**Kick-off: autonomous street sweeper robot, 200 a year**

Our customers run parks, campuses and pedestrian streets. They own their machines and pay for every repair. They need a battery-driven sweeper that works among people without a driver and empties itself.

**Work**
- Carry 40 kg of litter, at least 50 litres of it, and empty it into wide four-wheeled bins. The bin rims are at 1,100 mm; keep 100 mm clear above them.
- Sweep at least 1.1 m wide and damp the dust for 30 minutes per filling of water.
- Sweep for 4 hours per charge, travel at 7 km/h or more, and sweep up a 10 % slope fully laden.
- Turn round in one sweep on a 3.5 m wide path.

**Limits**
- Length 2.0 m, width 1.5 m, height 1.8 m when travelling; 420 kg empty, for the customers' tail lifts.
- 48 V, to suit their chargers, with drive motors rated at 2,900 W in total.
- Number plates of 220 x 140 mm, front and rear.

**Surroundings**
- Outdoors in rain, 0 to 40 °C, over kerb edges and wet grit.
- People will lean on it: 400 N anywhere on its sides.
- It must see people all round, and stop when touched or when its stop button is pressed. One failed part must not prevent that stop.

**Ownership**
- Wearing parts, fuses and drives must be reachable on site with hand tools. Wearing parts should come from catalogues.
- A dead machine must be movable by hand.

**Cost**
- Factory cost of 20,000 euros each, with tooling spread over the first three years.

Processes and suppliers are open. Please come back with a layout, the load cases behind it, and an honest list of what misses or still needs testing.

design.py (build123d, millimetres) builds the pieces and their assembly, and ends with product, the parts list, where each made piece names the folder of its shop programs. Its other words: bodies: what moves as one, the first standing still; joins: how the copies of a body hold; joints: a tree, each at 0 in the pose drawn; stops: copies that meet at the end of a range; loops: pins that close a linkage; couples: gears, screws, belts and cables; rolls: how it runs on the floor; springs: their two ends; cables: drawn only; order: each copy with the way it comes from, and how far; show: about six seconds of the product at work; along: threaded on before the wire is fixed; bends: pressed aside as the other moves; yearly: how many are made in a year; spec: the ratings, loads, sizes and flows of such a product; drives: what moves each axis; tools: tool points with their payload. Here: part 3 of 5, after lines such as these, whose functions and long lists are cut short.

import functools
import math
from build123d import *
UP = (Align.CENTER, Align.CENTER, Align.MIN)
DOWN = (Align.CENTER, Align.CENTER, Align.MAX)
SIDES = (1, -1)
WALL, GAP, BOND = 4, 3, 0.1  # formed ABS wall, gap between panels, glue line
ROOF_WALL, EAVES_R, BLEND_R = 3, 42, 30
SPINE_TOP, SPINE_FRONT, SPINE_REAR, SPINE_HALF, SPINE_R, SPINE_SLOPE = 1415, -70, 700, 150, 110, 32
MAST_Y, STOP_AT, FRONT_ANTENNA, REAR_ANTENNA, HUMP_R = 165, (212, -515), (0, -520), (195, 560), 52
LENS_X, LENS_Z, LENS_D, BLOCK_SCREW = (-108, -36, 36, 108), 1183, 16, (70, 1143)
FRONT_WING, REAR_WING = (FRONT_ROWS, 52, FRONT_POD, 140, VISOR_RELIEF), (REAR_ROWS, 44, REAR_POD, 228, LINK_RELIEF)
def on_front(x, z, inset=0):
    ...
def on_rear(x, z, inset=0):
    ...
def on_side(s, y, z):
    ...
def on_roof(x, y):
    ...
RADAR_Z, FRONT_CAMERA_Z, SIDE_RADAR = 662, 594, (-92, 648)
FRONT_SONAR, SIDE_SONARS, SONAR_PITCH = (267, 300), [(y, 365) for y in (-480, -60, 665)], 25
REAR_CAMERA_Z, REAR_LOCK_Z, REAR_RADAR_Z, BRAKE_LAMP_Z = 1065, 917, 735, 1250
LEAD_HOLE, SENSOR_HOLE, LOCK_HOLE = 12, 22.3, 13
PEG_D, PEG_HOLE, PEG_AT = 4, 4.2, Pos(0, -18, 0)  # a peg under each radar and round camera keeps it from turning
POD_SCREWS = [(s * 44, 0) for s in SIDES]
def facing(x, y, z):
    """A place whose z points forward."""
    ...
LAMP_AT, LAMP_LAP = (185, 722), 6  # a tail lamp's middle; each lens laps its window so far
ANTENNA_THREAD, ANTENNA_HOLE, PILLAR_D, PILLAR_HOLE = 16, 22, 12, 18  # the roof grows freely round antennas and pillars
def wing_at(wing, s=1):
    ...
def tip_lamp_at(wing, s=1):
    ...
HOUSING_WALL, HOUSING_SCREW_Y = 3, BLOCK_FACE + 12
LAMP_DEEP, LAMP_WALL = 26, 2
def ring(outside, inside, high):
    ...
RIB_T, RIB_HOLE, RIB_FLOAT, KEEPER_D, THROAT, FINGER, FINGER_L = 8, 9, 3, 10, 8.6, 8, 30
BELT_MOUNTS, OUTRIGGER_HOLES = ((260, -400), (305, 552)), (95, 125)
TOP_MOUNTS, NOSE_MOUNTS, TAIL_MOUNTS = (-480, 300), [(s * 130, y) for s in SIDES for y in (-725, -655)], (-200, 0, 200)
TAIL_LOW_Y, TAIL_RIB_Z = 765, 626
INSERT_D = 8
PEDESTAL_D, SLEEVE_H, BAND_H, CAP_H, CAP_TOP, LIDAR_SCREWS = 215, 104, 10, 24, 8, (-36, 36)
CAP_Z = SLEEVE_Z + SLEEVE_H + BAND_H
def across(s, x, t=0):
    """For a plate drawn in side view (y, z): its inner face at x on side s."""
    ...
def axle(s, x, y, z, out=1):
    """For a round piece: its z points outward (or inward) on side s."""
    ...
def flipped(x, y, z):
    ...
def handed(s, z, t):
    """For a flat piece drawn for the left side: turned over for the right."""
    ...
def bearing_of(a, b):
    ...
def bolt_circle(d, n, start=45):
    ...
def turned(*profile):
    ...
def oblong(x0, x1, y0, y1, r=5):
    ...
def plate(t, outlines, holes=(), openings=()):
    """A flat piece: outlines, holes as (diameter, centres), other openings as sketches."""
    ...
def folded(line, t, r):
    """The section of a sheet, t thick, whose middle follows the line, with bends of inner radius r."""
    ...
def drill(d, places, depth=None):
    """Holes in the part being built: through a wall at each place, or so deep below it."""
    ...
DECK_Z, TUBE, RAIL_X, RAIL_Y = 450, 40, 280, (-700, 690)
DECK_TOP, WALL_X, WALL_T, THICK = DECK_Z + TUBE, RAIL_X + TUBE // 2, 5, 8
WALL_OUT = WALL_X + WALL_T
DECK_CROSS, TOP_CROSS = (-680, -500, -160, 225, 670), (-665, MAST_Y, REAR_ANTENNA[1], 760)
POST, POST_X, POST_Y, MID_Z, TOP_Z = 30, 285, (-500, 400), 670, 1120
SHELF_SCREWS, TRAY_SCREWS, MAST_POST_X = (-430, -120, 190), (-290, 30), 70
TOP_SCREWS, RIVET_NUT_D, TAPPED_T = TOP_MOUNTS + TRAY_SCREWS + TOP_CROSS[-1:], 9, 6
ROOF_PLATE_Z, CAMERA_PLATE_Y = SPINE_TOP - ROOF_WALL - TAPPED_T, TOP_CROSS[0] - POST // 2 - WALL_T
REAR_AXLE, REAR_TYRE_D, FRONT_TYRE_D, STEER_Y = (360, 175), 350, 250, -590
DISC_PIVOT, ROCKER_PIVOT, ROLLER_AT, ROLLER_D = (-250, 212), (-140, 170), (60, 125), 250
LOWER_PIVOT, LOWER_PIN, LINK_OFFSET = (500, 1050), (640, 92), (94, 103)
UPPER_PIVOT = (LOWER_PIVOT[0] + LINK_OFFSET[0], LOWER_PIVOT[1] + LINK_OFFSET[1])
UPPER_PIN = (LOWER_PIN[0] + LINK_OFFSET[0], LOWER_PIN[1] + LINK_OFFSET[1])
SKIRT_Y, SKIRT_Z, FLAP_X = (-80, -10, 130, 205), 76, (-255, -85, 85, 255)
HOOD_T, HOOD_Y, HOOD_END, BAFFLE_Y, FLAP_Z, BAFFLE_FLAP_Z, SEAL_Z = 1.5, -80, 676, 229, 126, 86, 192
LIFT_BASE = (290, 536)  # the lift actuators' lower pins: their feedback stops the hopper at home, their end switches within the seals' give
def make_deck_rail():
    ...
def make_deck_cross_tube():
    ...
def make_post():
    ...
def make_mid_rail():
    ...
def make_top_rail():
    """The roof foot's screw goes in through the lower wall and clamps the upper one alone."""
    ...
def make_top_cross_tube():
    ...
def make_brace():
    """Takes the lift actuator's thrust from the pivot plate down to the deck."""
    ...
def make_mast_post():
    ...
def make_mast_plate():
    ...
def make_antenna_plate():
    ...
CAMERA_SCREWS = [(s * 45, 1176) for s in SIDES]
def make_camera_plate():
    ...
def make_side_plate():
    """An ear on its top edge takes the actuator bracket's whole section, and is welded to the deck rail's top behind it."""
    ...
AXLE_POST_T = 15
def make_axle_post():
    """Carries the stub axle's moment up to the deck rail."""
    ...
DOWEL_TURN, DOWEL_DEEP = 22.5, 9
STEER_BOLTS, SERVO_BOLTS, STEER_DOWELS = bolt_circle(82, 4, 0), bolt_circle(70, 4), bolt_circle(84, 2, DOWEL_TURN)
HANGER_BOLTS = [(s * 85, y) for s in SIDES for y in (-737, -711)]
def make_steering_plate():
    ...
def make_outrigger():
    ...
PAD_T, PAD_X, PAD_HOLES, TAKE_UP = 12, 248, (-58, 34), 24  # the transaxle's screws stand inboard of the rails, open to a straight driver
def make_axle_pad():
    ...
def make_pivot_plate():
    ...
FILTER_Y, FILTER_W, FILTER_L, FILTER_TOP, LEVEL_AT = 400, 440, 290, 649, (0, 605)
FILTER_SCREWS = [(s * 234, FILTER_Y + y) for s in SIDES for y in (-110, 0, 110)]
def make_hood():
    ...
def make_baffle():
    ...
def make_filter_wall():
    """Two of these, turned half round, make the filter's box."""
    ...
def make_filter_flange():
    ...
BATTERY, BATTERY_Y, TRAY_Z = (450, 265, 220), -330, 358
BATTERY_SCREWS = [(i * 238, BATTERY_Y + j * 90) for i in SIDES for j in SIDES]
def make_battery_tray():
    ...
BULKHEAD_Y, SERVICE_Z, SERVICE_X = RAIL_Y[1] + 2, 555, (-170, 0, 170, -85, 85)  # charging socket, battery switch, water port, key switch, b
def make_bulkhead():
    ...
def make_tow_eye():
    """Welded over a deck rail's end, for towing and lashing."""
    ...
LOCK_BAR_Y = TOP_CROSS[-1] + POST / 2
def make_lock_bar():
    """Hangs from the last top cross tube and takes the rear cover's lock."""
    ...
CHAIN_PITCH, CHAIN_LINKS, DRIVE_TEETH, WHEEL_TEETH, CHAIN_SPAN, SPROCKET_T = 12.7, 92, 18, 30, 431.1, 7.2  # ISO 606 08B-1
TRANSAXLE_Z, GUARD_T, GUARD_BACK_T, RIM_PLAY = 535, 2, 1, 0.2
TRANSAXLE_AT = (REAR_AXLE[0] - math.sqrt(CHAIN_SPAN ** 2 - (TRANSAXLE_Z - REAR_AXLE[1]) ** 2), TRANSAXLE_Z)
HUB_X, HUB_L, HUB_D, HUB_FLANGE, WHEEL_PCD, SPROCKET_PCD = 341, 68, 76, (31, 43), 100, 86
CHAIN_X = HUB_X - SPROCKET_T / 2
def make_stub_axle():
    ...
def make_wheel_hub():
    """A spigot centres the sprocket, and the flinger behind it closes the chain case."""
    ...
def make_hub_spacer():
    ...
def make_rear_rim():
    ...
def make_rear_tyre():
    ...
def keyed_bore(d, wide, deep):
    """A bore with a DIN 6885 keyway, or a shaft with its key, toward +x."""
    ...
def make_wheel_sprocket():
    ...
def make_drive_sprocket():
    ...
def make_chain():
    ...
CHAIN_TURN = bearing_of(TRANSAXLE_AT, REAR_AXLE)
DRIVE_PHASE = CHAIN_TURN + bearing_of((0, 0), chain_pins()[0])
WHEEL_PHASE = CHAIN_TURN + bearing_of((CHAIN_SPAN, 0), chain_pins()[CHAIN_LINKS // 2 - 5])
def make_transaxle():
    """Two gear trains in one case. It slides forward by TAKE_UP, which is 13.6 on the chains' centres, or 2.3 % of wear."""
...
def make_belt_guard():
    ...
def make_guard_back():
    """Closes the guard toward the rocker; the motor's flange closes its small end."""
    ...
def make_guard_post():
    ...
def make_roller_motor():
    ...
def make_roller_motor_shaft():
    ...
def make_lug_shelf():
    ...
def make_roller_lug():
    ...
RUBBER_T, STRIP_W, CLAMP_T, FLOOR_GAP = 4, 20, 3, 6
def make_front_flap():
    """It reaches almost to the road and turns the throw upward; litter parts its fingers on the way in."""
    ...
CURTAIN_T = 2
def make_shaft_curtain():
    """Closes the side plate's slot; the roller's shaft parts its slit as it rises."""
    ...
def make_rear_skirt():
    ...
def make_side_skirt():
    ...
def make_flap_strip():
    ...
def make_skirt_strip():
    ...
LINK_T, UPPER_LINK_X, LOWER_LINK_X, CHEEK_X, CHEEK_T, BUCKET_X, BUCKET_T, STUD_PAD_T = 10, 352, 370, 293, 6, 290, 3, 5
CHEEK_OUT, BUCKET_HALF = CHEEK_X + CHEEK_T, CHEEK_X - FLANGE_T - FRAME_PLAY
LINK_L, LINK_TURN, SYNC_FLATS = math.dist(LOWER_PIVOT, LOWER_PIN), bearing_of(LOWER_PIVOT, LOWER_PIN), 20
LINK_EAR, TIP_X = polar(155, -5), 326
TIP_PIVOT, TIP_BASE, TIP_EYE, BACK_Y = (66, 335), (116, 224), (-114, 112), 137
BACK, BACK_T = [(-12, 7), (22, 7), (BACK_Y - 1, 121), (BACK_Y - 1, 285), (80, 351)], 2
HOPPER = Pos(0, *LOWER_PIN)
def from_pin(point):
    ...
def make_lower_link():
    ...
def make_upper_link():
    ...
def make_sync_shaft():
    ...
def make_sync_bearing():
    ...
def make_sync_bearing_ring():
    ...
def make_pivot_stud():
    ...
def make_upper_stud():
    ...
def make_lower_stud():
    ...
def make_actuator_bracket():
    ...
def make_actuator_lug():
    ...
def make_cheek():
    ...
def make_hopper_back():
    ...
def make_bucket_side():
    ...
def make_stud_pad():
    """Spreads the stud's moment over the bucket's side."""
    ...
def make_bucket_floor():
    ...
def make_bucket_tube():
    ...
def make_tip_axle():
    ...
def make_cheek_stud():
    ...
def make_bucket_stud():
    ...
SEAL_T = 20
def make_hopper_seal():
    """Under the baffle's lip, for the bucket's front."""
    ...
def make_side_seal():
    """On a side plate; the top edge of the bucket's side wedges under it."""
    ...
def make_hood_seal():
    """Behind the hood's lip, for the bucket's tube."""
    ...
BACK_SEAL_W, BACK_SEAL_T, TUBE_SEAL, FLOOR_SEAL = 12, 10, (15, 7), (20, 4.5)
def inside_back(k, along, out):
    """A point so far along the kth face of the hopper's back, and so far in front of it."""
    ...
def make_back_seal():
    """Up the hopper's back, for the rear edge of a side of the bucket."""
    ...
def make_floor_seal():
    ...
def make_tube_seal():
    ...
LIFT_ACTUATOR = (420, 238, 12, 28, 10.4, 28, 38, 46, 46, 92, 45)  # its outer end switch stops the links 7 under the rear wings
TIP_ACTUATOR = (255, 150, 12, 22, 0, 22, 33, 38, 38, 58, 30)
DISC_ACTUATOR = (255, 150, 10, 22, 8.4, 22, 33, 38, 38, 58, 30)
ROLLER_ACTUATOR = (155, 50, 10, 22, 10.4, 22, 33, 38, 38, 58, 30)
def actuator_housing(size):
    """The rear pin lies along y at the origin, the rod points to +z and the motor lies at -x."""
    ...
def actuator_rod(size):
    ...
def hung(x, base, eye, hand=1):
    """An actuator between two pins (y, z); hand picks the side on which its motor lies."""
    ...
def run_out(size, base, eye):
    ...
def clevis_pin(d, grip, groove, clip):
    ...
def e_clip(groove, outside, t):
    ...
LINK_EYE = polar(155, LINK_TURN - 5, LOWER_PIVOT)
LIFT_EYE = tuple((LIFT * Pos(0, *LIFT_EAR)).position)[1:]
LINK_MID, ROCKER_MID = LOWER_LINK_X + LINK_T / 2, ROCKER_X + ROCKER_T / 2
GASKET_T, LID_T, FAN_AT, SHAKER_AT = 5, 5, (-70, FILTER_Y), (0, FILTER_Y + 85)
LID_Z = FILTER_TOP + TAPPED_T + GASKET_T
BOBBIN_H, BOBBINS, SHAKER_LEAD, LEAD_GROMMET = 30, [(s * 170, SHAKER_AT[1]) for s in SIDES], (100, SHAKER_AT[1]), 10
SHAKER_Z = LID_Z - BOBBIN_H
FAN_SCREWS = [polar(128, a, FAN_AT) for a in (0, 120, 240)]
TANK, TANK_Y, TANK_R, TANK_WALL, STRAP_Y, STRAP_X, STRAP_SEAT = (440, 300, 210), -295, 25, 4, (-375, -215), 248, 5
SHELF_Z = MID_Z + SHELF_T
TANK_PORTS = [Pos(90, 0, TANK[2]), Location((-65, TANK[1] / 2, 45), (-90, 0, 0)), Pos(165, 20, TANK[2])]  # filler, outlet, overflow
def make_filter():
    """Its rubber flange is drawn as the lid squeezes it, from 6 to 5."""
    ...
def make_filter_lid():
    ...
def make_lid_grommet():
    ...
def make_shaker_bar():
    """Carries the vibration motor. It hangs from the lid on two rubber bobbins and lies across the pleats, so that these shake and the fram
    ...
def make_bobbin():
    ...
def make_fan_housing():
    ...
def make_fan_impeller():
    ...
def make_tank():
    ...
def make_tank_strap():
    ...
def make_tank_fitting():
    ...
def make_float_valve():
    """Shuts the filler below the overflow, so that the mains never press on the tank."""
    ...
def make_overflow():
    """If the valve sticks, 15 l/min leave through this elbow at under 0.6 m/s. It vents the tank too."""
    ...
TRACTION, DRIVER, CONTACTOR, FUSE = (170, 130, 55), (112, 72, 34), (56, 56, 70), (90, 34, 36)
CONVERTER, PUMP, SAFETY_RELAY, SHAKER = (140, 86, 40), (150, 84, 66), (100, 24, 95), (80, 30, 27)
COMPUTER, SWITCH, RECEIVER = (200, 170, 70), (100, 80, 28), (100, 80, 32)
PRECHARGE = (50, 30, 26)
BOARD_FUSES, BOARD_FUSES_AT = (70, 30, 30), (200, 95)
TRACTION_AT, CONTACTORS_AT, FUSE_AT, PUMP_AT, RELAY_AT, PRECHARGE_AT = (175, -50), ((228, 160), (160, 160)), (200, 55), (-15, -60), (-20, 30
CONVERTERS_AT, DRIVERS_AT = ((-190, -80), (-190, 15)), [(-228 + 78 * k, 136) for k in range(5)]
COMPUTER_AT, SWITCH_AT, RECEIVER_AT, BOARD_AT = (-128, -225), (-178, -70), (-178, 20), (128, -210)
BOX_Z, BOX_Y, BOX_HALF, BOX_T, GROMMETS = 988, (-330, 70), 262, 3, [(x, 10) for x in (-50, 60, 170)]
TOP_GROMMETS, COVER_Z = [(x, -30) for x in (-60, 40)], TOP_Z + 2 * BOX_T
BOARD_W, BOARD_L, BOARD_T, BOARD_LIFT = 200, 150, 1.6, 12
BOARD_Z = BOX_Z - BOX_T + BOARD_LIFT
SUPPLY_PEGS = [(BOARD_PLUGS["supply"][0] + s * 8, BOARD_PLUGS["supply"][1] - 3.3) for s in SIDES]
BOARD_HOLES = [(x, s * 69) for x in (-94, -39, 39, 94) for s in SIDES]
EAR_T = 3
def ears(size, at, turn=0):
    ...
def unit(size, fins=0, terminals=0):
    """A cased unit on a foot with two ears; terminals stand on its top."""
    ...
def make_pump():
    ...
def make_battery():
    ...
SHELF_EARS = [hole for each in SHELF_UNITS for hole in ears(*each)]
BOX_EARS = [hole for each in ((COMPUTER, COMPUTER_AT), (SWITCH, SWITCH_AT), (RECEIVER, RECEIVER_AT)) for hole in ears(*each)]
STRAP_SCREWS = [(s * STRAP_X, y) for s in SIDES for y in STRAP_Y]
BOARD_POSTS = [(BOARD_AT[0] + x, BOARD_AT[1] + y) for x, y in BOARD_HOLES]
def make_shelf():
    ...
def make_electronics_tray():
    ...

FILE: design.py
def make_electronics_cover():
    t, top, (a, b) = BOX_T, TOP_Z + 1.5 * BOX_T, BOX_Y
    with BuildPart() as cover:
        with BuildSketch(Plane.YZ):
            add(folded([(a - 5, BOX_Z - BOX_T), (a - 5, top), (b + 5, top), (b + 5, BOX_Z - BOX_T)], t, 4))
        extrude(amount=WALL_X, both=True)
        with Locations(*[(s * (BOX_HALF + 25), y, top) for s in SIDES for y in (a - 5, b + 5)]):
            Box(50, 20, 300, mode=Mode.SUBTRACT)
        drill(64, [(x, y, top) for x, y in TOP_GROMMETS])
        drill(6.6, [(s * POST_X, y, top) for s in SIDES for y in TRAY_SCREWS])
    return cover.part


ENTRIES = [*bolt_circle(45, 12, 15), *bolt_circle(23, 6, 0), (0, 0)]


def make_grommet():
    """A sealed entry plate: each cable pierces a membrane of its own. All are drawn pierced"""
    with BuildPart() as entry:
        add(turned((0, 3), (37, 3), (37, 0), (32.2, 0), (32.2, -BOX_T), (36, -BOX_T), (33, -BOX_T - 3), (0, -BOX_T - 3)))
        drill(8.4, [(x, y, 0) for x, y in ENTRIES])
    return entry.part


BOX_SEAL_T = 5


def make_box_seal():
    """Drawn free; it closes an end of the tray against the cover's flange."""
    low, top = BOX_Z - BOX_T, TOP_Z - 2
    return plate(BOX_SEAL_T, oblong(-BOX_HALF, BOX_HALF, low, top, 4), [], [oblong(10 - BOX_HALF, BOX_HALF - 10, low + 10, top + 20, 3)])


def make_harness_socket():
    """Each cover that comes off has one: its own leads end in it, and the frame's in the keyed plug."""
    with BuildPart() as socket:
        Box(30, 30, 30, align=UP)
        extrude(Pos(0, 0, 30) * keyed_bore(22.2, 3.2, 1.6), amount=-14, mode=Mode.SUBTRACT)
    return socket.part


def make_harness_plug():
    with BuildPart() as plug:
        extrude(Pos(0, 0, 30) * keyed_bore(22, 3, 1.5), amount=-14)
        add(turned((0, 30), (14, 30), (14, 46), (11, 50), (11, 66), (0, 66)))
    return plug.part


def make_chassis_board():
    return plate(BOARD_T, Rectangle(BOARD_W, BOARD_L), [(3.2, BOARD_HOLES), (3, SUPPLY_PEGS)])


# ---------------------------------------------------------------- sensors, lamps and switches; z = 0 is the face they sit on
STEM_D = 22


def panel_unit(head, deep=20, peg=False):
    """A unit with a threaded stem through the panel."""
    with BuildPart() as part:
        add(head)
        Cylinder(STEM_D / 2, deep, align=DOWN)
        if peg:
            with Locations(PEG_AT):
                Cylinder(PEG_D / 2, WALL - 0.5, align=DOWN)
    return part.part


def make_radar():
    with BuildPart() as head:
        with BuildSketch():
            RectangleRounded(68, 62, 4)
        extrude(amount=5)
        with BuildSketch(Plane.XY.offset(5)):
            RectangleRounded(58, 52, 2)
        extrude(amount=-1, mode=Mode.SUBTRACT)
    return panel_unit(head.part, peg=True)


def make_round_camera():
    return panel_unit(turned((0, 0), (23, 0), (23, 4), (20, 7), (13, 7), (11, 4), (7, 4), (5, 7), (0, 8)), 30, peg=True)


def make_key_switch():
    with BuildPart() as head:
        add(turned((0, 0), (16, 0), (16, 3), (14, 5), (0, 5)))
        with Locations((0, 0, 5)):
            Box(3, 14, 6, mode=Mode.SUBTRACT)
    return panel_unit(head.part)


def lock_reach():
    return on_rear(0, REAR_LOCK_Z).position.Y + 0.1 - LOCK_BAR_Y - THICK


def make_cover_lock():
    """A lock screw, turned by a square key. Its shoulder seats on the lock bar, so it can't dish the cover."""
    reach = lock_reach()
    with BuildPart() as lock:
        add(turned((0, -reach - 10), (3.2, -reach - 10), (4, -reach - 9.2), (4, -reach), (6, -reach), (6, 0), (16, 0), (16, 3), (14, 5), (0, 5)))
        with Locations((0, 0, 5)):
            Box(7, 7, 4, align=DOWN, mode=Mode.SUBTRACT)
    return lock.part


def make_brake_release():
    """A pull and twist handle that opens both brakes by Bowden cables, so that a dead machine can be pushed."""
    with BuildPart() as head:
        add(turned((0, 0), (16, 0), (16, 4), (6, 6), (6, 26), (0, 26)))
        with Locations((0, 0, 30)):
            Cylinder(8, 64, rotation=(90, 0, 0))
    return panel_unit(head.part, 40)


def make_front_antenna():
    return panel_unit(turned((0, 0), (73, 0), (73, 6), (66, 14), (48, 21), (24, 25), (0, 26)))


def make_rear_antenna():
    return turned((0, -16), (ANTENNA_THREAD / 2, -16), (ANTENNA_THREAD / 2, 0), (34, 0), (34, 7), (28, 16), (14, 22), (0, 23))


def make_charge_socket():
    return panel_unit(turned((0, 0), (32, 0), (32, 4), (26, 5), (26, 20), (22, 24), (0, 24)), 34)


def make_battery_switch():
    with BuildPart() as head:
        Cylinder(28, 10, align=UP)
        Box(12, 50, 26, align=UP)
    return panel_unit(head.part, 40)


def make_water_port():
    return panel_unit(turned((0, 0), (20, 0), (20, 4), (14, 5), (14, 18), (17, 19), (17, 28), (0, 28)), 30)


def make_stop_body():
    with BuildPart() as body:
        add(panel_unit(turned((0, 0), (24, 0), (24, 3), (20, 20), (0, 20)), 47))
        drill(18.1, [(0, 0, 20)], 12)
    return body.part


def make_stop_head():
    with BuildPart() as head:
        add(turned((0, 8), (9, 8), (9, 26), (20, 26), (20, 46), (0, 46)))
        fillet(head.edges().group_by(Axis.Z)[-1], 9)
    return head.part


def make_level_sensor():
    return turned((0, -8), (12, -8), (12, 0), (9, 0), (9, 55), (0, 55))


def make_sonar():
    with BuildPart() as sonar:
        with BuildSketch():
            SlotOverall(SONAR_PITCH + 28, 28)
        extrude(amount=2)
        with Locations(*[(s * SONAR_PITCH / 2, 0, 2) for s in SIDES]):
            add(turned((0, 0), (11.5, 0), (11.5, 4), (9, 4), (9, 2), (0, 2)))
        Cylinder(LEAD_HOLE / 2 - 0.1, 18, align=DOWN)
    return sonar.part


POD_GRIP = 39


def make_pod_body():
    """Its stem is a pilot; two screws from below hold it and set its heading."""
    with BuildPart() as body:
        add(turned((0, -44), (47, -44), (49, -42), (49, 0), (STEM_D / 2, 0), (STEM_D / 2, 13), (STEM_D / 2 - 1, 14), (0, 14)))
        drill(4.5, [(x, y, 0) for x, y in POD_SCREWS], 44)
        drill(7.6, [(x, y, -POD_GRIP) for x, y in POD_SCREWS], 10)
    return body.part


def make_pod_nut():
    return turned((2, -2.5), (2.65, -2.5), (2.65, 0), (6, 0), (6, 1.2), (3.5, 1.2), (3.5, 4), (2, 4))


def make_pod_dome():
    with BuildPart() as dome:
        with Locations((0, 0, -44)):
            Sphere(39, arc_size2=0, align=DOWN)
    return dome.part


def make_tip_lamp():
    with BuildPart() as lamp:
        with BuildSketch():
            SlotOverall(30, 14)
        extrude(amount=3)
        Cylinder(3.9, 8, align=DOWN)
    return lamp.part


def make_led_module():
    with BuildPart() as bar:
        Box(190, 10, 3, align=UP)
        with GridLocations(15, 0, 12, 1):
            Box(5, 5, 4.5, align=UP)
    return bar.part


def make_lidar_body():
    with BuildPart() as body:
        add(turned((0, 0), (53, 0), (53, 12), (40, 12), (40, 44), (53, 44), (53, 54), (46, 60), (0, 60)))
        drill(6, [flipped(x, 0, 0) for x in LIDAR_SCREWS], 10)
    return body.part


def make_lidar_window():
    return turned((40, 12), (55, 12), (55, 44), (40, 44))


def make_camera_bar():
    with BuildPart() as bar:
        with Locations((0, 1178, 0)):
            Box(244, 32, 20, align=UP)
        with Locations(*[(x, LENS_Z, 20) for x in LENS_X]):
            add(turned((0, 0), (LENS_D / 2, 0), (LENS_D / 2, 41), (6, 41), (5, 40), (0, 42)))
        drill(6, [flipped(x, z, 0) for x, z in CAMERA_SCREWS], 12)
    return bar.part


# ---------------------------------------------------------------- standard parts; a screw's shank points to -z
HEADS = {3: (5.5, 2.5), 4: (7, 3), 5: (8.5, 4), 6: (10, 5), 8: (13, 6)}  # ISO 4762 head and key
HEXAGONS = {5: (8, 3.5, 6.2), 6: (10, 4, 7), 8: (13, 5.3, 9.3), 10: (16, 6.4, 11.4), 12: (18, 7.5, 14.4), 16: (24, 10, 19.6)}  # across flats, bolt head, nylon-insert nut
LARGE_WASHERS = {6: 1.6, 8: 2}
WASHERS = {8: (8.4, 21, 4), 10: (10.5, 20, 2), 12: (13, 24, 2.5), 16: (17, 32, 6)}


def socketed(d, long, head, top, key):
    with BuildPart() as screw:
        add(turned((0, -long), (d / 2 - 0.5, -long), (d / 2, 0.5 - long), *head, (0, top)))
        with BuildSketch(Plane.XY.offset(top)):
            RegularPolygon(key / 2, 6, major_radius=False)
        extrude(amount=-d * 0.35, mode=Mode.SUBTRACT)
    return screw.part


@functools.cache
def cap_screw(d, long):
    across_, key = HEADS[d]
    return socketed(d, long, [(d / 2, 0), (across_ / 2, 0), (across_ / 2, d)], d, key)


@functools.cache
def washer_screw(d, long):
    """With a captive ISO 7093 washer, which spreads its load over plastic."""
    (across_, key), t = HEADS[d], LARGE_WASHERS[d]
    return socketed(d, long - t, [(d / 2, 0), (1.5 * d, 0), (1.5 * d, t), (across_ / 2, t), (across_ / 2, t + d)], t + d, key)


HOUSING_GRIP = CAMERA_PLATE_Y - HOUSING_SCREW_Y


def make_housing_screw():
    """Its shoulder seats on the steel plate, so it can't crush the boss."""
    return socketed(5, HOUSING_GRIP + 8, [(2.5, -HOUSING_GRIP), (3, -HOUSING_GRIP), (3, 0), (5, 0), (5, 4.5)], 4.5, 3)


KEEPER_GRIP = RIB_T + 0.3


def keeper(d, long):
    """A shoulder screw under whose wide head a rib slides."""
    return socketed(d, KEEPER_GRIP + long, [(d / 2, -KEEPER_GRIP), (KEEPER_D / 2, -KEEPER_GRIP), (KEEPER_D / 2, 0), (9, 0), (10, 1), (10, 4)], 4, 4)


def make_rib_insert():
    r = INSERT_D / 2 + 0.04
    return turned((3, 0), (r - 0.4, 0), (r, 1), (r, RIB_T), (7, RIB_T), (7, RIB_T + 1.2), (3, RIB_T + 1.2))


def make_rivet_nut():
    """Drawn flush, without its small head and the bulge that setting raises under the wall"""
    return turned((3.6, 0), (RIVET_NUT_D / 2, 0), (RIVET_NUT_D / 2, -14), (3, -14), (3, -7.5), (3.6, -7.5))


@functools.cache
def button_screw(d, long):
    across_, high = {5: (9.5, 2.75), 6: (10.5, 3.3)}[d]
    return socketed(d, long, [(d / 2, 0), (across_ / 2, 0), (across_ / 2, 0.5), (across_ * 0.28, high)], high, d - 2)


@functools.cache
def sunk_screw(d, long):
    return socketed(d, long, [(d / 2, -0.62 * d), (1.12 * d, 0)], 0, 5)


def set_screw(d, long):
    return socketed(d, long, [(d / 2, 0)], 0, d / 2)


def hexagon(across_, high, bore=0):
    with BuildPart() as part:
        with BuildSketch():
            RegularPolygon(across_ / 2, 6, major_radius=False)
            if bore:
                Circle(bore / 2, mode=Mode.SUBTRACT)
        extrude(amount=high)
    return part.part


@functools.cache
def hex_bolt(d, long):
    with BuildPart() as bolt:
        add(hexagon(*HEXAGONS[d][:2]))
        Cylinder(d / 2, long, align=DOWN)
    return bolt.part


@functools.cache
def lock_nut(d):
    across_, head, high = HEXAGONS[d]
    with BuildPart() as nut:
        add(hexagon(across_, high * 0.75, d))
        add(ring(across_ * 0.9, d, high))
    return nut.part


def washer(d):
    bore, outside, t = WASHERS[d]
    return ring(outside, bore, t)


def dowel(d, long):
    return turned((0, 0), (d / 2 - 0.4, 0), (d / 2, 0.4), (d / 2, long - 0.4), (d / 2 - 0.4, long), (0, long))


def make_diamond_pin():
    """Its head bears on two lands, toward +y and -y, and leaves 0.1 each way along x for the scatter of two holes' distance.
    Its shank slips in, is turned to that direction and set with retaining compound"""
    shank, long, head, land, waist = 3.97, 16, 3.94, 1, 2.8
    with BuildPart() as pin:
        add(dowel(shank, DOWEL_DEEP))
        with BuildSketch(Plane.XY.offset(DOWEL_DEEP)):
            Circle(head / 2)
            Polygon((waist / 2, 0), (land / 2, head / 2), (-land / 2, head / 2), (-waist / 2, 0), (-land / 2, -head / 2), (land / 2, -head / 2), align=None, mode=Mode.INTERSECT)
        extrude(amount=long - DOWEL_DEEP)
    return pin.part


def make_clinch_nut():
    return turned((2.5, -0.9), (3.2, -0.9), (3.2, 0), (4.35, 0), (4.35, 2), (2.5, 2))


def panel_nut(d):
    return hexagon(d + 5, 4, d)


# ---------------------------------------------------------------- places
def rearward(x, y, z):
    return Location((x, y, z), (-90, 0, 0))


def below(depth):
    """On the far side of a wall so thick, pointing away from it."""
    return flipped(0, 0, -depth)


def hub_at(s):
    return axle(s, HUB_X, *REAR_AXLE) * Rot(0, 0, s * WHEEL_PHASE)


def drive_at(s, x):
    return axle(s, x, *TRANSAXLE_AT) * Rot(0, 0, s * DRIVE_PHASE)


def case_at(s):
    return axle(s, CASE_X, *TRANSAXLE_AT) * Rot(0, 0, s * CHAIN_TURN)


def nozzle_at(s):
    return LIFT * Location((s * YIELD_AT[0], NOZZLE_Y, TUBE / 2), (0, 0, 90 - s * (90 + NOZZLE_TURN)))


def yield_at(s):
    return LIFT * Pos(s * YIELD_AT[0], YIELD_AT[1], 0)


def disc_at(s, z):
    return yield_at(s) * Pos(s * REACH[0], REACH[1], z)

def spring_at(s):
    start, end = Vector(0, ARM_POST - YIELD_AT[1], SPRING_Z), Vector(s * TAIL_POST[0], TAIL_POST[1], SPRING_Z)
    return yield_at(s) * Plane((start + end) / 2, x_dir=(end - start).cross(Vector(0, 0, 1)), z_dir=end - start).location * Pos(0, 0, -SPRING_L / 2)


def link_at(s, x, pivot):
    return across(s, x, LINK_T) * Location(pivot, LINK_TURN)


def roller_unit_at(s):
    return axle(s, ROCKER_X, *ROLLER_AT, -1) * Rot(0, 0, -s * ROCKER_TURN)


def sync_unit_at(s):
    return axle(s, WALL_X + THICK, *LOWER_PIVOT)


TRANSAXLE_FEET = [Pos(s * PAD_X, TRANSAXLE_AT[0] + y, DECK_TOP + PAD_T + 10) for s in SIDES for y in PAD_HOLES]  # thick washers bridge their slots
STEER, STEER_TOP = Pos(0, STEER_Y, 0), flipped(0, STEER_Y, DECK_Z)
FRONT_HUB, ROLLER = axle(1, 0, STEER_Y, FRONT_TYRE_D / 2), axle(1, 0, *ROLLER_AT)
BELT_LINE = Location(ROLLER_MOTOR_AT, BELT_RISE + 180)
GUARD = across(1, ROCKER_X + ROCKER_T + GUARD_BACK_T) * BELT_LINE
MOTOR_PULLEY, ROLLER_PULLEY = axle(1, BELT_X, *ROLLER_MOTOR_AT), axle(1, BELT_X, *ROLLER_AT)
DISC_PUSH, ROLLER_PUSH = hung(-YIELD_AT[0], LIFT_TOP, LIFT_EYE), hung(-ROCKER_MID, ROLLER_TOP, ROCKER_EAR, -1)
LIFT_PUSH = [hung(s * LINK_MID, LIFT_BASE, LINK_EYE, -1) for s in SIDES]
TIP_PUSH = [hung(s * TIP_X, from_pin(TIP_BASE), from_pin(TIP_EYE)) for s in SIDES]
SMALL_PINS = [axle(-1, x + 11, *at) for x, ends in ((YIELD_AT[0], (LIFT_TOP, LIFT_EYE)), (ROCKER_MID, (ROLLER_TOP, ROCKER_EAR))) for at in ends]
LARGE_PINS = [axle(s, LINK_MID + 14, *at) for s in SIDES for at in (LIFT_BASE, LINK_EYE)]
LINK_EYES = ((UPPER_LINK_X, UPPER_PIVOT), (UPPER_LINK_X, UPPER_PIN), (LOWER_LINK_X, LOWER_PIN))
CAPS = {
    "Sprocket": [drive_at(s, HUB_X) for s in SIDES],
    "Lift axle": [axle(s, WALL_OUT, *DISC_PIVOT) for s in SIDES],
    "Yield": [yield_at(s) * Pos(0, 0, BOSS_HALF + FLANGE_T + 0.2) for s in SIDES],
    "Disc": [disc_at(s, DISC_Z) * below(0) for s in SIDES],
    "Rocker": [axle(s, ROCKER_X + ROCKER_T, *ROCKER_PIVOT) for s in SIDES],
    "Sync": [axle(s, LOWER_LINK_X + LINK_T, *LOWER_PIVOT) for s in SIDES],
    "Pivot": [axle(s, UPPER_LINK_X + LINK_T + 0.2, *UPPER_PIVOT) for s in SIDES],
    "Upper pin": [axle(s, UPPER_LINK_X + LINK_T + 0.2, *UPPER_PIN) for s in SIDES],
    "Lower pin": [axle(s, LOWER_LINK_X + LINK_T + 0.2, *LOWER_PIN) for s in SIDES],
    "Tip axle": [axle(s, CHEEK_OUT, *from_pin(TIP_PIVOT)) for s in SIDES],
}
ALL_CAPS = [place for places in CAPS.values() for place in places]
FLAP_FACE, SKIRT_FACE = HOOD_Y - HOOD_T / 2, BAFFLE_Y - HOOD_T / 2
FLAPS = ((FLAP_FACE, FLAP_Z), (SKIRT_FACE, BAFFLE_FLAP_Z))
SERVICE = [rearward(x, BULKHEAD_Y, SERVICE_Z) for x in SERVICE_X]
RADARS = [on_side(1, *SIDE_RADAR), on_side(-1, *SIDE_RADAR), on_front(0, RADAR_Z), on_rear(0, REAR_RADAR_Z)]
CAMERAS = [on_front(0, FRONT_CAMERA_Z), on_rear(0, REAR_CAMERA_Z)]
LOCK, STOP, DISH = rearward(0, LOCK_BAR_Y + THICK + lock_reach(), REAR_LOCK_Z), on_roof(*STOP_AT), on_roof(*FRONT_ANTENNA)
SONARS = [on_side(s, *at) for s in SIDES for at in SIDE_SONARS] + [on_front(s * FRONT_SONAR[0], FRONT_SONAR[1]) for s in SIDES]
LEDS = [on_rear(x, z) * Pos(0, 0, -LAMP_DEEP) for x, z in (LAMP_AT, (-LAMP_AT[0], LAMP_AT[1]), (0, BRAKE_LAMP_Z))]
# left and right panel, nose, rear cover, front and rear of the roof
SOCKETS = [*[flipped(s * 365, -490, TOP_Z) for s in SIDES], Pos(250, -742, HEAD_TOP), flipped(120, 808, TOP_Z), *[flipped(0, y, SPINE_TOP - ROOF_WALL) for y in (20, 330)]]
STRIP_PLACES = [ROLLER * Rot(0, 0, k * 360 / STRIPS) for k in range(STRIPS)]
PODS = [wing_at(wing, s) for wing in (FRONT_WING, REAR_WING) for s in SIDES]
TIP_LAMPS = [tip_lamp_at(wing, s) for wing in (FRONT_WING, REAR_WING) for s in SIDES]
LIDAR = Pos(0, MAST_Y, CAP_Z + CAP_H)
FAN = Pos(*FAN_AT, LID_Z + LID_T)
ON_TANK = Pos(0, TANK_Y, SHELF_Z)

if __name__ == "__main__":
    assembly = Compound(children=[
        *[Pos(s * RAIL_X, 0, DECK_Z + TUBE / 2) * make_deck_rail() for s in SIDES],  # Deck rail
        *[Pos(0, y, DECK_Z + TUBE / 2) * make_deck_cross_tube() for y in DECK_CROSS],  # Deck cross tube
        *[Pos(s * POST_X, y, DECK_TOP) * make_post() for s in SIDES for y in POST_Y],  # Post
        *[Pos(s * POST_X, 0, MID_Z - POST / 2) * make_mid_rail() for s in SIDES],  # Mid rail
        *[Pos(s * POST_X, 0, TOP_Z - POST / 2) * make_top_rail() for s in SIDES],  # Top rail
        *[Pos(0, y, TOP_Z - POST / 2) * make_top_cross_tube() for y in TOP_CROSS],  # Top cross tube
        *[across(s, WALL_X - THICK, THICK) * make_brace() for s in SIDES],  # Brace
        *[Pos(s * POST_X, y, z) * make_rivet_nut() for s in SIDES for z, row in ((MID_Z, SHELF_SCREWS), (TOP_Z, TOP_SCREWS)) for y in row],  # Rivet nut
        *[Pos(s * MAST_POST_X, y, TOP_Z) * make_mast_post() for y in TOP_CROSS[1:3] for s in SIDES],  # Mast post
        Pos(0, MAST_Y, ROOF_PLATE_Z) * make_mast_plate(),  # Mast plate-1
        Pos(0, REAR_ANTENNA[1], ROOF_PLATE_Z) * make_antenna_plate(),  # Antenna plate-1
        facing(0, CAMERA_PLATE_Y + WALL_T, 0) * make_camera_plate(),  # Camera plate-1
        *[across(s, WALL_X, WALL_T) * make_side_plate() for s in SIDES],  # Side plate
        *[across(s, WALL_OUT, AXLE_POST_T) * make_axle_post() for s in SIDES],  # Axle post
        *[axle(s, WALL_OUT, *REAR_AXLE) * make_stub_axle() for s in SIDES],  # Stub axle
        Pos(0, 0, HEAD_TOP) * make_steering_plate(),  # Steering plate-1
        *[Pos(s * x, y, 0) * handed(s, HEAD_TOP, THICK) * make_outrigger() for s in SIDES for x, y in BELT_MOUNTS],  # Outrigger
        *[Pos(s * PAD_X, TRANSAXLE_AT[0], 0) * handed(s, DECK_TOP, PAD_T) * make_axle_pad() for s in SIDES],  # Axle pad
        *[across(s, WALL_X, THICK) * make_pivot_plate() for s in SIDES],  # Pivot plate
        *[axle(s, WALL_X + THICK, *UPPER_PIVOT) * make_pivot_stud() for s in SIDES],  # Pivot stud
        Pos() * make_hood(),  # Hood-1
        Pos() * make_baffle(),  # Baffle-1
        *[Location((0, FILTER_Y, DECK_Z), (0, 0, turn)) * make_filter_wall() for turn in (0, 180)],  # Filter wall
        Pos(0, 0, FILTER_TOP) * make_filter_flange(),  # Filter flange-1
        Pos() * make_battery_tray(),  # Battery tray-1
        Pos() * make_bulkhead(),  # Bulkhead-1
        *[across(s, RAIL_X - THICK / 2, THICK) * make_tow_eye() for s in SIDES],  # Tow eye
        facing(0, LOCK_BAR_Y + THICK, 0) * make_lock_bar(),  # Lock bar-1
        *[Pos(x, TAIL_LOW_Y, TAIL_RIB_Z + RIB_T + 2) * make_clinch_nut() for x in TAIL_MOUNTS],  # Clinch nut
        *[axle(s, WALL_OUT, LIFT_BASE[0], DECK_Z + TUBE / 2) * make_actuator_bracket() for s in SIDES],  # Actuator bracket
        *[across(s, LOWER_LINK_X, LINK_T) * make_actuator_lug() for s in SIDES],  # Actuator lug
        across(-1, YIELD_AT[0] - THICK / 2, THICK) * make_lift_gallows(),  # Lift gallows-1
        Pos(-WALL_OUT, ROLLER_TOP[0], 0) * handed(-1, HEAD_TOP, THICK) * make_lug_shelf(),  # Lug shelf-1
        across(-1, ROCKER_X, ROCKER_T) * make_roller_lug(),  # Roller lug-1
        Pos(0, *TRANSAXLE_AT) * make_transaxle(),  # Transaxle-1
        *[place * washer(8) for place in TRANSAXLE_FEET],  # Transaxle washer
        *[place * Pos(0, 0, WASHERS[8][2]) * cap_screw(8, 25) for place in TRANSAXLE_FEET],  # Transaxle screw
        *[drive_at(s, 312) * make_half_shaft() for s in SIDES],  # Half shaft
        *[drive_at(s, HUB_X) * make_drive_sprocket() for s in SIDES],  # Drive sprocket
        *[across(1, s * CHAIN_X) * Location(TRANSAXLE_AT, CHAIN_TURN) * make_chain() for s in SIDES],  # Chain
        *[case_at(s) * Pos(along, 0, WALL_OUT - CASE_X) * spacer(AXLE_POST_T, WALL_T, 10) for s in SIDES for along in CASE_POSTS],  # Chain spacer
        *[across(s, CASE_X - GUARD_BACK_T, GUARD_BACK_T) * Location(TRANSAXLE_AT, CHAIN_TURN) * make_chain_back() for s in SIDES],  # Chain back
        *[case_at(s) * Pos(along, 0, 0) * spacer(CASE_DEEP - GUARD_T, THICK, 15) for s in SIDES for along in CASE_POSTS],  # Chain post
        *[case_at(s) * make_chain_case() for s in SIDES],  # Chain case
        *[case_at(s) * Pos(along, 0, CASE_DEEP) * washer_screw(6, 16) for s in SIDES for along in CASE_POSTS],  # Case screw
        *[hub_at(s) * make_wheel_hub() for s in SIDES],  # Wheel hub
        *[hub_at(s) * make_wheel_sprocket() for s in SIDES],  # Wheel sprocket
        *[hub_at(s) * flipped(x, y, -SPROCKET_T) * cap_screw(6, 16) for s in SIDES for x, y in bolt_circle(SPROCKET_PCD, 4, 0)],  # Sprocket screw
        *[hub_at(s) * Pos(0, 0, z) * ring(52, 33.7, 15) for s in SIDES for z in (0, HUB_L - 15)],  # Wheel bearing outer ring
        *[hub_at(s) * Pos(0, 0, z) * ring(33.6, 25, 15) for s in SIDES for z in (0, HUB_L - 15)],  # Wheel bearing inner ring
        *[hub_at(s) * Pos(0, 0, 15) * make_hub_spacer() for s in SIDES],  # Hub spacer
        *[hub_at(s) * Pos(0, 0, HUB_L) * washer(16) for s in SIDES],  # Hub washer
        *[hub_at(s) * Pos(0, 0, HUB_L + WASHERS[16][2]) * lock_nut(16) for s in SIDES],  # Hub nut
        *[hub_at(s) * Pos(0, 0, HUB_FLANGE[1]) * make_rear_rim() for s in SIDES],  # Rear rim
        *[hub_at(s) * Pos(0, 0, HUB_FLANGE[1]) * make_rear_tyre() for s in SIDES],  # Rear tyre
        *[hub_at(s) * Pos(x, y, HUB_FLANGE[1] + 5) * hex_bolt(10, 16) for s in SIDES for x, y in bolt_circle(WHEEL_PCD, 4)],  # Wheel bolt
        STEER * make_steering_head(),  # Steering head-1
        *[STEER * Pos(x, y, DECK_Z) * cap_screw(8, 25) for x, y in STEER_BOLTS],  # Head screw
        STEER * Pos(*STEER_DOWELS[0], HEAD_TOP - DOWEL_DEEP) * dowel(4, 16),  # Head dowel-1
        STEER * Location((*STEER_DOWELS[1], HEAD_TOP - DOWEL_DEEP), DOWEL_TURN) * make_diamond_pin(),  # Diamond pin-1
        *[STEER * place * make_taper_cup() for place in (flipped(0, 0, LOW_RACE), Pos(0, 0, HIGH_RACE))],  # Taper cup
        *[STEER * place * make_taper_cone() for place in (flipped(0, 0, LOW_RACE), Pos(0, 0, HIGH_RACE))],  # Taper cone
        STEER * Pos(0, 0, HEAD_Z + 1) * make_kingpin_seal(),  # Kingpin seal-1
        STEER * make_kingpin(),  # Kingpin-1
        STEER * Pos(0, 0, HIGH_RACE + TAPER[2]) * make_kingpin_nut(),  # Kingpin nut-1
        STEER * Pos(0, 0, CROWN_Z) * make_fork_crown(),  # Fork crown-1
        *[STEER * across(s, FORK_IN / 2, THICK) * make_fork_leg() for s in SIDES],  # Fork leg
        STEER_TOP * make_steering_servo(),  # Steering servo-1
        STEER_TOP * make_steering_shaft(),  # Steering shaft-1
        *[STEER * Pos(x, y, DECK_Z + 10) * cap_screw(5, 16) for x, y in SERVO_BOLTS],  # Servo screw
        FRONT_HUB * make_front_rim(),  # Front rim-1
        FRONT_HUB * make_front_tyre(),  # Front tyre-1
        FRONT_HUB * make_wheel_sleeve(),  # Wheel sleeve-1
        FRONT_HUB * Pos(0, 0, FORK_IN / 2 + THICK) * hex_bolt(16, 140),  # Axle bolt-1
        FRONT_HUB * below(FORK_IN / 2 + THICK) * lock_nut(16),  # Axle nut-1
        Pos(0, 0, HEAD_TOP - THICK) * make_hanger_plate(),  # Hanger plate-1
        *[across(s, HANGER_X, THICK) * make_hanger_arm() for s in SIDES],  # Hanger arm
        Pos(0, BEAM_Y, BUMPER_Z) * make_hanger_beam(),  # Hanger beam-1
        *[flipped(x, y, HEAD_TOP - THICK) * cap_screw(8, 16) for x, y in HANGER_BOLTS],  # Hanger screw
        *[Pos(0, 0, BUMPER_Z + z) * make_bumper_clamp() for z in (BAR / 2, -BAR / 2 - 4)],  # Bumper clamp
        Pos(0, BUMPER_Y, BUMPER_Z) * make_bumper_bar(),  # Bumper bar-1
        Pos(0, BUMPER_Y, BUMPER_Z) * make_contact_edge(),  # Contact edge-1
        *[Pos(x, y, BUMPER_Z + BAR / 2 + 4) * hex_bolt(6, 40) for x, y in CLAMP_BOLTS],  # Bumper bolt
        *[flipped(x, y, BUMPER_Z - BAR / 2 - 4) * lock_nut(6) for x, y in CLAMP_BOLTS],  # Bumper nut
        LIFT * axle(1, 0, 0, 0) * make_lift_tube(),  # Lift tube-1
        *[LIFT * axle(s, TUBE_HALF, 0, 0) * make_long_bush() for s in SIDES],  # Lift bush
        axle(1, 0, *DISC_PIVOT) * make_lift_axle(),  # Lift axle-1
        *[LIFT * Pos(s * YIELD_AT[0], 0, 0) * make_lift_arm() for s in SIDES],  # Lift arm
        LIFT * across(-1, YIELD_AT[0] - THICK / 2, THICK) * make_lift_ear(),  # Lift ear-1
        *[yield_at(s) * Pos(0, 0, -BOSS_HALF) * make_yield_boss() for s in SIDES],  # Yield boss
        *[yield_at(s) * place * make_long_bush() for s in SIDES for place in (Pos(0, 0, BOSS_HALF), below(BOSS_HALF))],  # Yield bush
        *[LIFT * Pos(s * YIELD_AT[0], ARM_POST, TUBE / 2) * make_arm_post() for s in SIDES],  # Arm post
        *[LIFT * Pos(s * YIELD_AT[0], NOZZLE_Y, TUBE / 2) * make_rivet_nut() for s in SIDES],  # Nozzle nut
        nozzle_at(1) * make_nozzle(),  # Left nozzle-1
        nozzle_at(-1) * make_nozzle(),  # Right nozzle-1
        *[yield_at(s) * handed(s, YIELD_Z, THICK) * make_yield_arm() for s in SIDES],  # Yield arm
        *[yield_at(s) * Pos(0, 0, YIELD_Z + THICK) * make_yield_stud() for s in SIDES],  # Yield stud
        *[yield_at(s) * Pos(s * x, y, YIELD_Z) * make_stop_pin() for s in SIDES for x, y in (REST_PIN, END_PIN)],  # Stop pin
        *[yield_at(s) * Pos(s * TAIL_POST[0], TAIL_POST[1], YIELD_Z + THICK) * make_tail_post() for s in SIDES],  # Tail post
        *[spring_at(s) * make_yield_spring() for s in SIDES],  # Yield spring
        *[disc_at(s, YIELD_Z + THICK) * below(0) * make_disc_motor() for s in SIDES],  # Disc motor
        *[disc_at(s, YIELD_Z + THICK) * below(0) * make_disc_shaft() for s in SIDES],  # Disc shaft
        *[disc_at(s, YIELD_Z) * flipped(x, y, 0) * cap_screw(6, 16) for s in SIDES for x, y in DISC_BOLTS],  # Disc motor screw
        *[disc_at(s, DISC_Z) * make_disc_hub() for s in SIDES],  # Disc hub
        *[disc_at(s, DISC_Z) * make_brush_plate() for s in SIDES],  # Brush plate
        *[disc_at(s, DISC_Z) * make_disc_bristles() for s in SIDES],  # Disc bristles
        *[disc_at(s, DISC_Z) * flipped(x, y, -8) * washer_screw(8, 20) for s in SIDES for x, y in BRUSH_BOLTS],  # Brush bolt
        DISC_PUSH * actuator_housing(DISC_ACTUATOR),  # Disc actuator-1
        DISC_PUSH * run_out(DISC_ACTUATOR, LIFT_TOP, LIFT_EYE) * actuator_rod(DISC_ACTUATOR),  # Disc actuator rod-1
        *[axle(s, WALL_OUT, *ROCKER_PIVOT) * make_short_bush() for s in SIDES],  # Rocker bush
        axle(1, 0, *ROCKER_PIVOT) * make_rocker_shaft(),  # Rocker shaft-1
        *[axle(s, ROCKER_X, *ROCKER_PIVOT, -1) * make_rocker_spacer() for s in SIDES],  # Rocker spacer
        across(1, ROCKER_X, ROCKER_T) * make_left_rocker(),  # Left rocker-1
        across(-1, ROCKER_X, ROCKER_T) * make_right_rocker(),  # Right rocker-1
        *[flipped(s * ROCKER_MID, ROCKER_PIVOT[0], ROCKER_PIVOT[1] - ROCKER_FLATS / 2 - 16) * set_screw(5, 16) for s in SIDES],  # Rocker set screw
        *[roller_unit_at(s) * make_roller_bearing() for s in SIDES],  # Roller bearing
        *[roller_unit_at(s) * make_roller_bearing_ring() for s in SIDES],  # Roller bearing ring
        *[roller_unit_at(s) * grub_at(UCFL204, 15) * set_screw(5, 5) for s in SIDES],  # Roller set screw
        *[axle(s, ROCKER_X - UCFL204[4], *at, -1) * washer(10) for s in SIDES for at in ROLLER_UNIT_BOLTS],  # Roller bearing washer
        *[axle(s, ROCKER_X - UCFL204[4] - WASHERS[10][2], *at, -1) * hex_bolt(10, 25) for s in SIDES for at in ROLLER_UNIT_BOLTS],  # Roller bearing bolt
        ROLLER * make_roller_shaft(),  # Roller shaft-1
        ROLLER * Pos(0, 0, KEY_X) * make_roller_key(),  # Roller key-1
        ROLLER * make_roller_core(),  # Roller core-1
        *[place * make_roller_bristles() for place in STRIP_PLACES],  # Roller bristles
        *[place * flipped(STRIP_SCREW, 0, -CORE_HALF - STRIP_TAB) * button_screw(5, 12) for place in STRIP_PLACES],  # Strip screw
        *[across(s, WALL_OUT, CURTAIN_T) * make_shaft_curtain() for s in SIDES],  # Shaft curtain
        *[ROLLER * Location((15, 0, s * DOG_X), (0, 90, 0)) * cap_screw(6, 40) for s in SIDES],  # Roller bolt
        *[ROLLER * Location((-15, 0, s * DOG_X), (0, -90, 0)) * lock_nut(6) for s in SIDES],  # Roller nut
        axle(1, ROCKER_X, *ROLLER_MOTOR_AT) * make_roller_motor(),  # Roller motor-1
        axle(1, ROCKER_X, *ROLLER_MOTOR_AT) * make_roller_motor_shaft(),  # Roller motor shaft-1
        *[axle(1, ROCKER_X + ROCKER_T, *ROLLER_MOTOR_AT) * Pos(x, y, 0) * washer_screw(6, 20) for x, y in ROLLER_BOLTS],  # Roller motor screw
        MOTOR_PULLEY * make_motor_pulley(),  # Motor pulley-1
        ROLLER_PULLEY * make_roller_pulley(),  # Roller pulley-1
        *[place * Location((r, 0, -14.5), (0, 90, 0)) * set_screw(5, 8) for place, r in ((MOTOR_PULLEY, 17), (ROLLER_PULLEY, 20.5))],  # Pulley set screw
        across(1, BELT_X) * BELT_LINE * make_belt(),  # Belt-1
        GUARD * Pos(0, 0, -GUARD_BACK_T) * make_guard_back(),  # Guard back-1
        *[GUARD * Pos(along, 0, 0) * make_guard_post() for along in GUARD_POSTS],  # Guard post
        GUARD * make_belt_guard(),  # Belt guard-1
        *[GUARD * Pos(along, 0, GUARD_DEEP) * washer_screw(6, 16) for along in GUARD_POSTS],  # Guard screw
        ROLLER_PUSH * actuator_housing(ROLLER_ACTUATOR),  # Roller actuator-1
        ROLLER_PUSH * run_out(ROLLER_ACTUATOR, ROLLER_TOP, ROCKER_EAR) * actuator_rod(ROLLER_ACTUATOR),  # Roller actuator rod-1
        *[place * clevis_pin(10, 22.2, 8, 1) for place in SMALL_PINS],  # Small clevis pin
        *[place * below(22.2) * e_clip(8, 16, 1) for place in SMALL_PINS],  # Small pin clip
        facing(0, FLAP_FACE, 0) * make_front_flap(),  # Front flap-1
        facing(0, SKIRT_FACE, 0) * make_rear_skirt(),  # Rear skirt-1
        *[facing(0, y - RUBBER_T, z) * make_flap_strip() for y, z in FLAPS],  # Flap strip
        *[facing(x, y - RUBBER_T - CLAMP_T, z) * button_screw(5, 16) for y, z in FLAPS for x in FLAP_X],  # Flap screw
        *[rearward(x, y + HOOD_T, z) * lock_nut(5) for y, z in FLAPS for x in FLAP_X],  # Flap nut
        *[across(s, WALL_OUT, RUBBER_T) * make_side_skirt() for s in SIDES],  # Side skirt
        *[across(s, WALL_OUT + RUBBER_T, CLAMP_T) * Pos(0, SKIRT_Z, 0) * make_skirt_strip() for s in SIDES],  # Skirt strip
        *[axle(s, WALL_OUT + RUBBER_T + CLAMP_T, y, SKIRT_Z) * button_screw(5, 12) for s in SIDES for y in SKIRT_Y],  # Skirt screw
        Pos(0, 0, SEAL_Z) * make_hopper_seal(),  # Hopper seal-1
        *[across(s, WALL_X - SEAL_T, SEAL_T) * make_side_seal() for s in SIDES],  # Side seal
        facing(0, HOOD_END + HOOD_T / 2 + SEAL_T, 0) * make_hood_seal(),  # Hood seal-1
        *[sync_unit_at(s) * make_sync_bearing() for s in SIDES],  # Sync bearing
        *[sync_unit_at(s) * make_sync_bearing_ring() for s in SIDES],  # Sync bearing ring
        *[sync_unit_at(s) * grub_at(UCFL205, 17.5) * set_screw(5, 5) for s in SIDES],  # Sync set screw
        *[sync_unit_at(s) * Pos(k * UCFL205[2] / 2, 0, UCFL205[4]) * washer(12) for s in SIDES for k in SIDES],  # Sync bearing washer
        *[sync_unit_at(s) * Pos(k * UCFL205[2] / 2, 0, UCFL205[4] + 2.5) * hex_bolt(12, 40) for s in SIDES for k in SIDES],  # Sync bearing bolt
        *[sync_unit_at(s) * flipped(k * UCFL205[2] / 2, 0, -THICK) * lock_nut(12) for s in SIDES for k in SIDES],  # Sync bearing nut
        axle(1, 0, *LOWER_PIVOT) * Rot(0, 0, LINK_TURN) * make_sync_shaft(),  # Sync shaft-1
        *[link_at(s, LOWER_LINK_X, LOWER_PIVOT) * make_lower_link() for s in SIDES],  # Lower link
        *[link_at(s, UPPER_LINK_X, UPPER_PIVOT) * make_upper_link() for s in SIDES],  # Upper link
        *[axle(s, x, *at, -1) * make_link_bush() for x, at in LINK_EYES for s in SIDES],  # Link bush
        *[place * actuator_housing(LIFT_ACTUATOR) for place in LIFT_PUSH],  # Lift actuator
        *[place * run_out(LIFT_ACTUATOR, LIFT_BASE, LINK_EYE) * actuator_rod(LIFT_ACTUATOR) for place in LIFT_PUSH],  # Lift actuator rod
        *[place * clevis_pin(12, 28.2, 10, 1.2) for place in LARGE_PINS],  # Large clevis pin
        *[place * below(28.2) * e_clip(10, 20, 1.2) for place in LARGE_PINS],  # Large pin clip
        HOPPER * make_hopper_back(),  # Hopper back-1
        *[HOPPER * across(s, CHEEK_X - BACK_SEAL_W, BACK_SEAL_W) * make_back_seal() for s in SIDES],  # Back seal
        HOPPER * Pos(0, *inside_back(0, 16, 0)) * make_floor_seal(),  # Floor seal-1
        HOPPER * Location((0, *inside_back(3, 79, 0)), (bearing_of(*BACK[3:]), 0, 0)) * make_tube_seal(),  # Tube seal-1
        *[HOPPER * across(s, CHEEK_X, CHEEK_T) * make_cheek() for s in SIDES],  # Cheek
        *[axle(s, CHEEK_OUT, *LOWER_PIN) * make_lower_stud() for s in SIDES],  # Lower stud
        *[axle(s, CHEEK_OUT, *UPPER_PIN) * make_upper_stud() for s in SIDES],  # Upper stud
        *[HOPPER * axle(s, CHEEK_OUT, *TIP_BASE) * make_cheek_stud() for s in SIDES],  # Cheek stud
        HOPPER * axle(1, 0, *TIP_PIVOT) * make_tip_axle(),  # Tip axle-1
        HOPPER * make_bucket_floor(),  # Bucket floor-1
        *[HOPPER * across(s, BUCKET_X - BUCKET_T, BUCKET_T) * make_bucket_side() for s in SIDES],  # Bucket side
        HOPPER * axle(1, 0, *TIP_PIVOT) * make_bucket_tube(),  # Bucket tube-1
        *[HOPPER * axle(s, BUCKET_HALF, *TIP_PIVOT) * make_long_bush() for s in SIDES],  # Bucket bush
        *[HOPPER * axle(s, BUCKET_X, *TIP_EYE) * make_stud_pad() for s in SIDES],  # Stud pad

        *[HOPPER * axle(s, BUCKET_X + STUD_PAD_T, *TIP_EYE) * make_bucket_stud() for s in SIDES],  # Bucket stud
        *[place * actuator_housing(TIP_ACTUATOR) for place in TIP_PUSH],  # Tip actuator
        *[place * run_out(TIP_ACTUATOR, TIP_BASE, TIP_EYE) * actuator_rod(TIP_ACTUATOR) for place in TIP_PUSH],  # Tip actuator rod
        *[HOPPER * axle(s, TIP_X + 11.2, *at) * e_clip(10, 20, 1.2) for at in (TIP_BASE, TIP_EYE) for s in SIDES],  # Stud clip
        *[place * make_cap() for place in ALL_CAPS],  # Cap
        *[place * Pos(0, 0, CAP_T) * sunk_screw(8, 20) for place in ALL_CAPS],  # Cap screw
        Pos(0, 0, FILTER_TOP + TAPPED_T) * make_filter(),  # Filter-1
        Pos(0, 0, LID_Z) * make_filter_lid(),  # Filter lid-1
        *[Pos(x, y, LID_Z + LID_T) * cap_screw(6, 16) for x, y in FILTER_SCREWS],  # Lid screw
        FAN * make_fan_housing(),  # Fan housing-1
        FAN * make_fan_impeller(),  # Fan impeller-1
        Pos(*SHAKER_LEAD, LID_Z + LID_T) * make_lid_grommet(),  # Lid grommet-1
        Pos(0, 0, SHAKER_Z - TAPPED_T) * make_shaker_bar(),  # Shaker bar-1
        Pos(*SHAKER_AT, SHAKER_Z) * unit(SHAKER),  # Shaker-1
        *[Pos(x, y, SHAKER_Z + EAR_T) * cap_screw(5, 8) for x, y in ears(SHAKER, SHAKER_AT)],  # Shaker screw
        *[Pos(x, y, SHAKER_Z) * make_bobbin() for x, y in BOBBINS],  # Bobbin
        *[Pos(x, y, LID_Z + LID_T) * cap_screw(5, 12) for x, y in BOBBINS],  # Bobbin screw
        *[Pos(x, y, LID_Z + LID_T + EAR_T) * cap_screw(5, 8) for x, y in FAN_SCREWS],  # Fan screw
        Pos(*LEVEL_AT, DECK_Z - HOOD_T) * make_level_sensor(),  # Level sensor-1
        Pos(*LEVEL_AT, DECK_Z) * panel_nut(18),  # Sensor nut-1
        Pos(0, BATTERY_Y, TRAY_Z) * make_battery(),  # Battery-1
        *[Pos(x, y, TRAY_Z + EAR_T) * cap_screw(6, 16) for x, y in BATTERY_SCREWS],  # Battery screw
        *[flipped(x, y, TRAY_Z - 3) * lock_nut(6) for x, y in BATTERY_SCREWS],  # Battery nut
        Pos() * make_shelf(),  # Shelf-1
        *[Pos(s * POST_X, y, SHELF_Z) * cap_screw(6, 20) for s in SIDES for y in SHELF_SCREWS],  # Shelf screw
        ON_TANK * make_tank(),  # Tank-1
        ON_TANK * TANK_PORTS[0] * make_float_valve(),  # Float valve-1
        ON_TANK * TANK_PORTS[1] * make_tank_fitting(),  # Tank fitting-1
        ON_TANK * TANK_PORTS[2] * make_overflow(),  # Overflow-1
        *[Pos(0, y, SHELF_Z) * make_tank_strap() for y in STRAP_Y],  # Tank strap
        *[Pos(x, y, SHELF_Z + 1.5) * cap_screw(5, 8) for x, y in STRAP_SCREWS],  # Strap screw
        Pos(*PUMP_AT, SHELF_Z) * make_pump(),  # Pump-1
        Pos(*TRACTION_AT, SHELF_Z) * unit(TRACTION, 9, 5),  # Traction controller-1
        *[Location((*at, SHELF_Z), (0, 0, 90)) * unit(CONTACTOR, 0, 2) for at in CONTACTORS_AT],  # Contactor
        Pos(*PRECHARGE_AT, SHELF_Z) * unit(PRECHARGE, 0, 3),  # Precharge relay-1
        Pos(*FUSE_AT, SHELF_Z) * unit(FUSE, 0, 2),  # Main fuse-1
        Pos(*BOARD_FUSES_AT, SHELF_Z) * unit(BOARD_FUSES, 0, 4),  # Board fuses-1
        Pos(*RELAY_AT, SHELF_Z) * unit(SAFETY_RELAY, 0, 4),  # Safety relay-1
        Pos(*CONVERTERS_AT[0], SHELF_Z) * unit(CONVERTER, 7, 4),  # Actuator converter-1
        Pos(*CONVERTERS_AT[1], SHELF_Z) * unit(CONVERTER, 7, 4),  # Logic converter-1
        *[Location((*at, SHELF_Z), (0, 0, 90)) * unit(DRIVER, 6, 4) for at in DRIVERS_AT],  # Motor driver
        *[Pos(x, y, SHELF_Z + EAR_T) * cap_screw(5, 8) for x, y in SHELF_EARS],  # Unit screw
        Pos() * make_electronics_tray(),  # Electronics tray-1
        Pos() * make_electronics_cover(),  # Electronics cover-1
        *[facing(0, y, 0) * make_box_seal() for y in (BOX_Y[0] - 3.5 + BOX_SEAL_T, BOX_Y[1] + 3.5)],  # Box seal
        *[Pos(s * POST_X, y, COVER_Z) * cap_screw(6, 20) for s in SIDES for y in TRAY_SCREWS],  # Tray screw
        *[Pos(x, y, z) * make_grommet() for z, places in ((BOX_Z, GROMMETS), (COVER_Z, TOP_GROMMETS)) for x, y in places],  # Grommet
        Pos(*COMPUTER_AT, BOX_Z) * unit(COMPUTER, 14),  # Computer-1
        Pos(*SWITCH_AT, BOX_Z) * unit(SWITCH),  # Ethernet switch-1
        Pos(*RECEIVER_AT, BOX_Z) * unit(RECEIVER),  # Receiver-1
        *[Pos(x, y, BOX_Z + EAR_T) * cap_screw(5, 12) for x, y in BOX_EARS],  # Computer screw
        *[flipped(x, y, BOX_Z - BOX_T) * lock_nut(5) for x, y in BOX_EARS],  # Computer nut
        *[Pos(x, y, BOX_Z - BOX_T) * ring(4.2, 3, BOARD_LIFT) for x, y in BOARD_POSTS],  # Standoff
        Pos(*BOARD_AT, BOARD_Z) * make_chassis_board(),  # Chassis board-1
        *[Pos(x, y, BOARD_Z + BOARD_T) * cap_screw(3, 8) for x, y in BOARD_POSTS],  # Board screw
        SERVICE[0] * make_charge_socket(),  # Charge socket-1
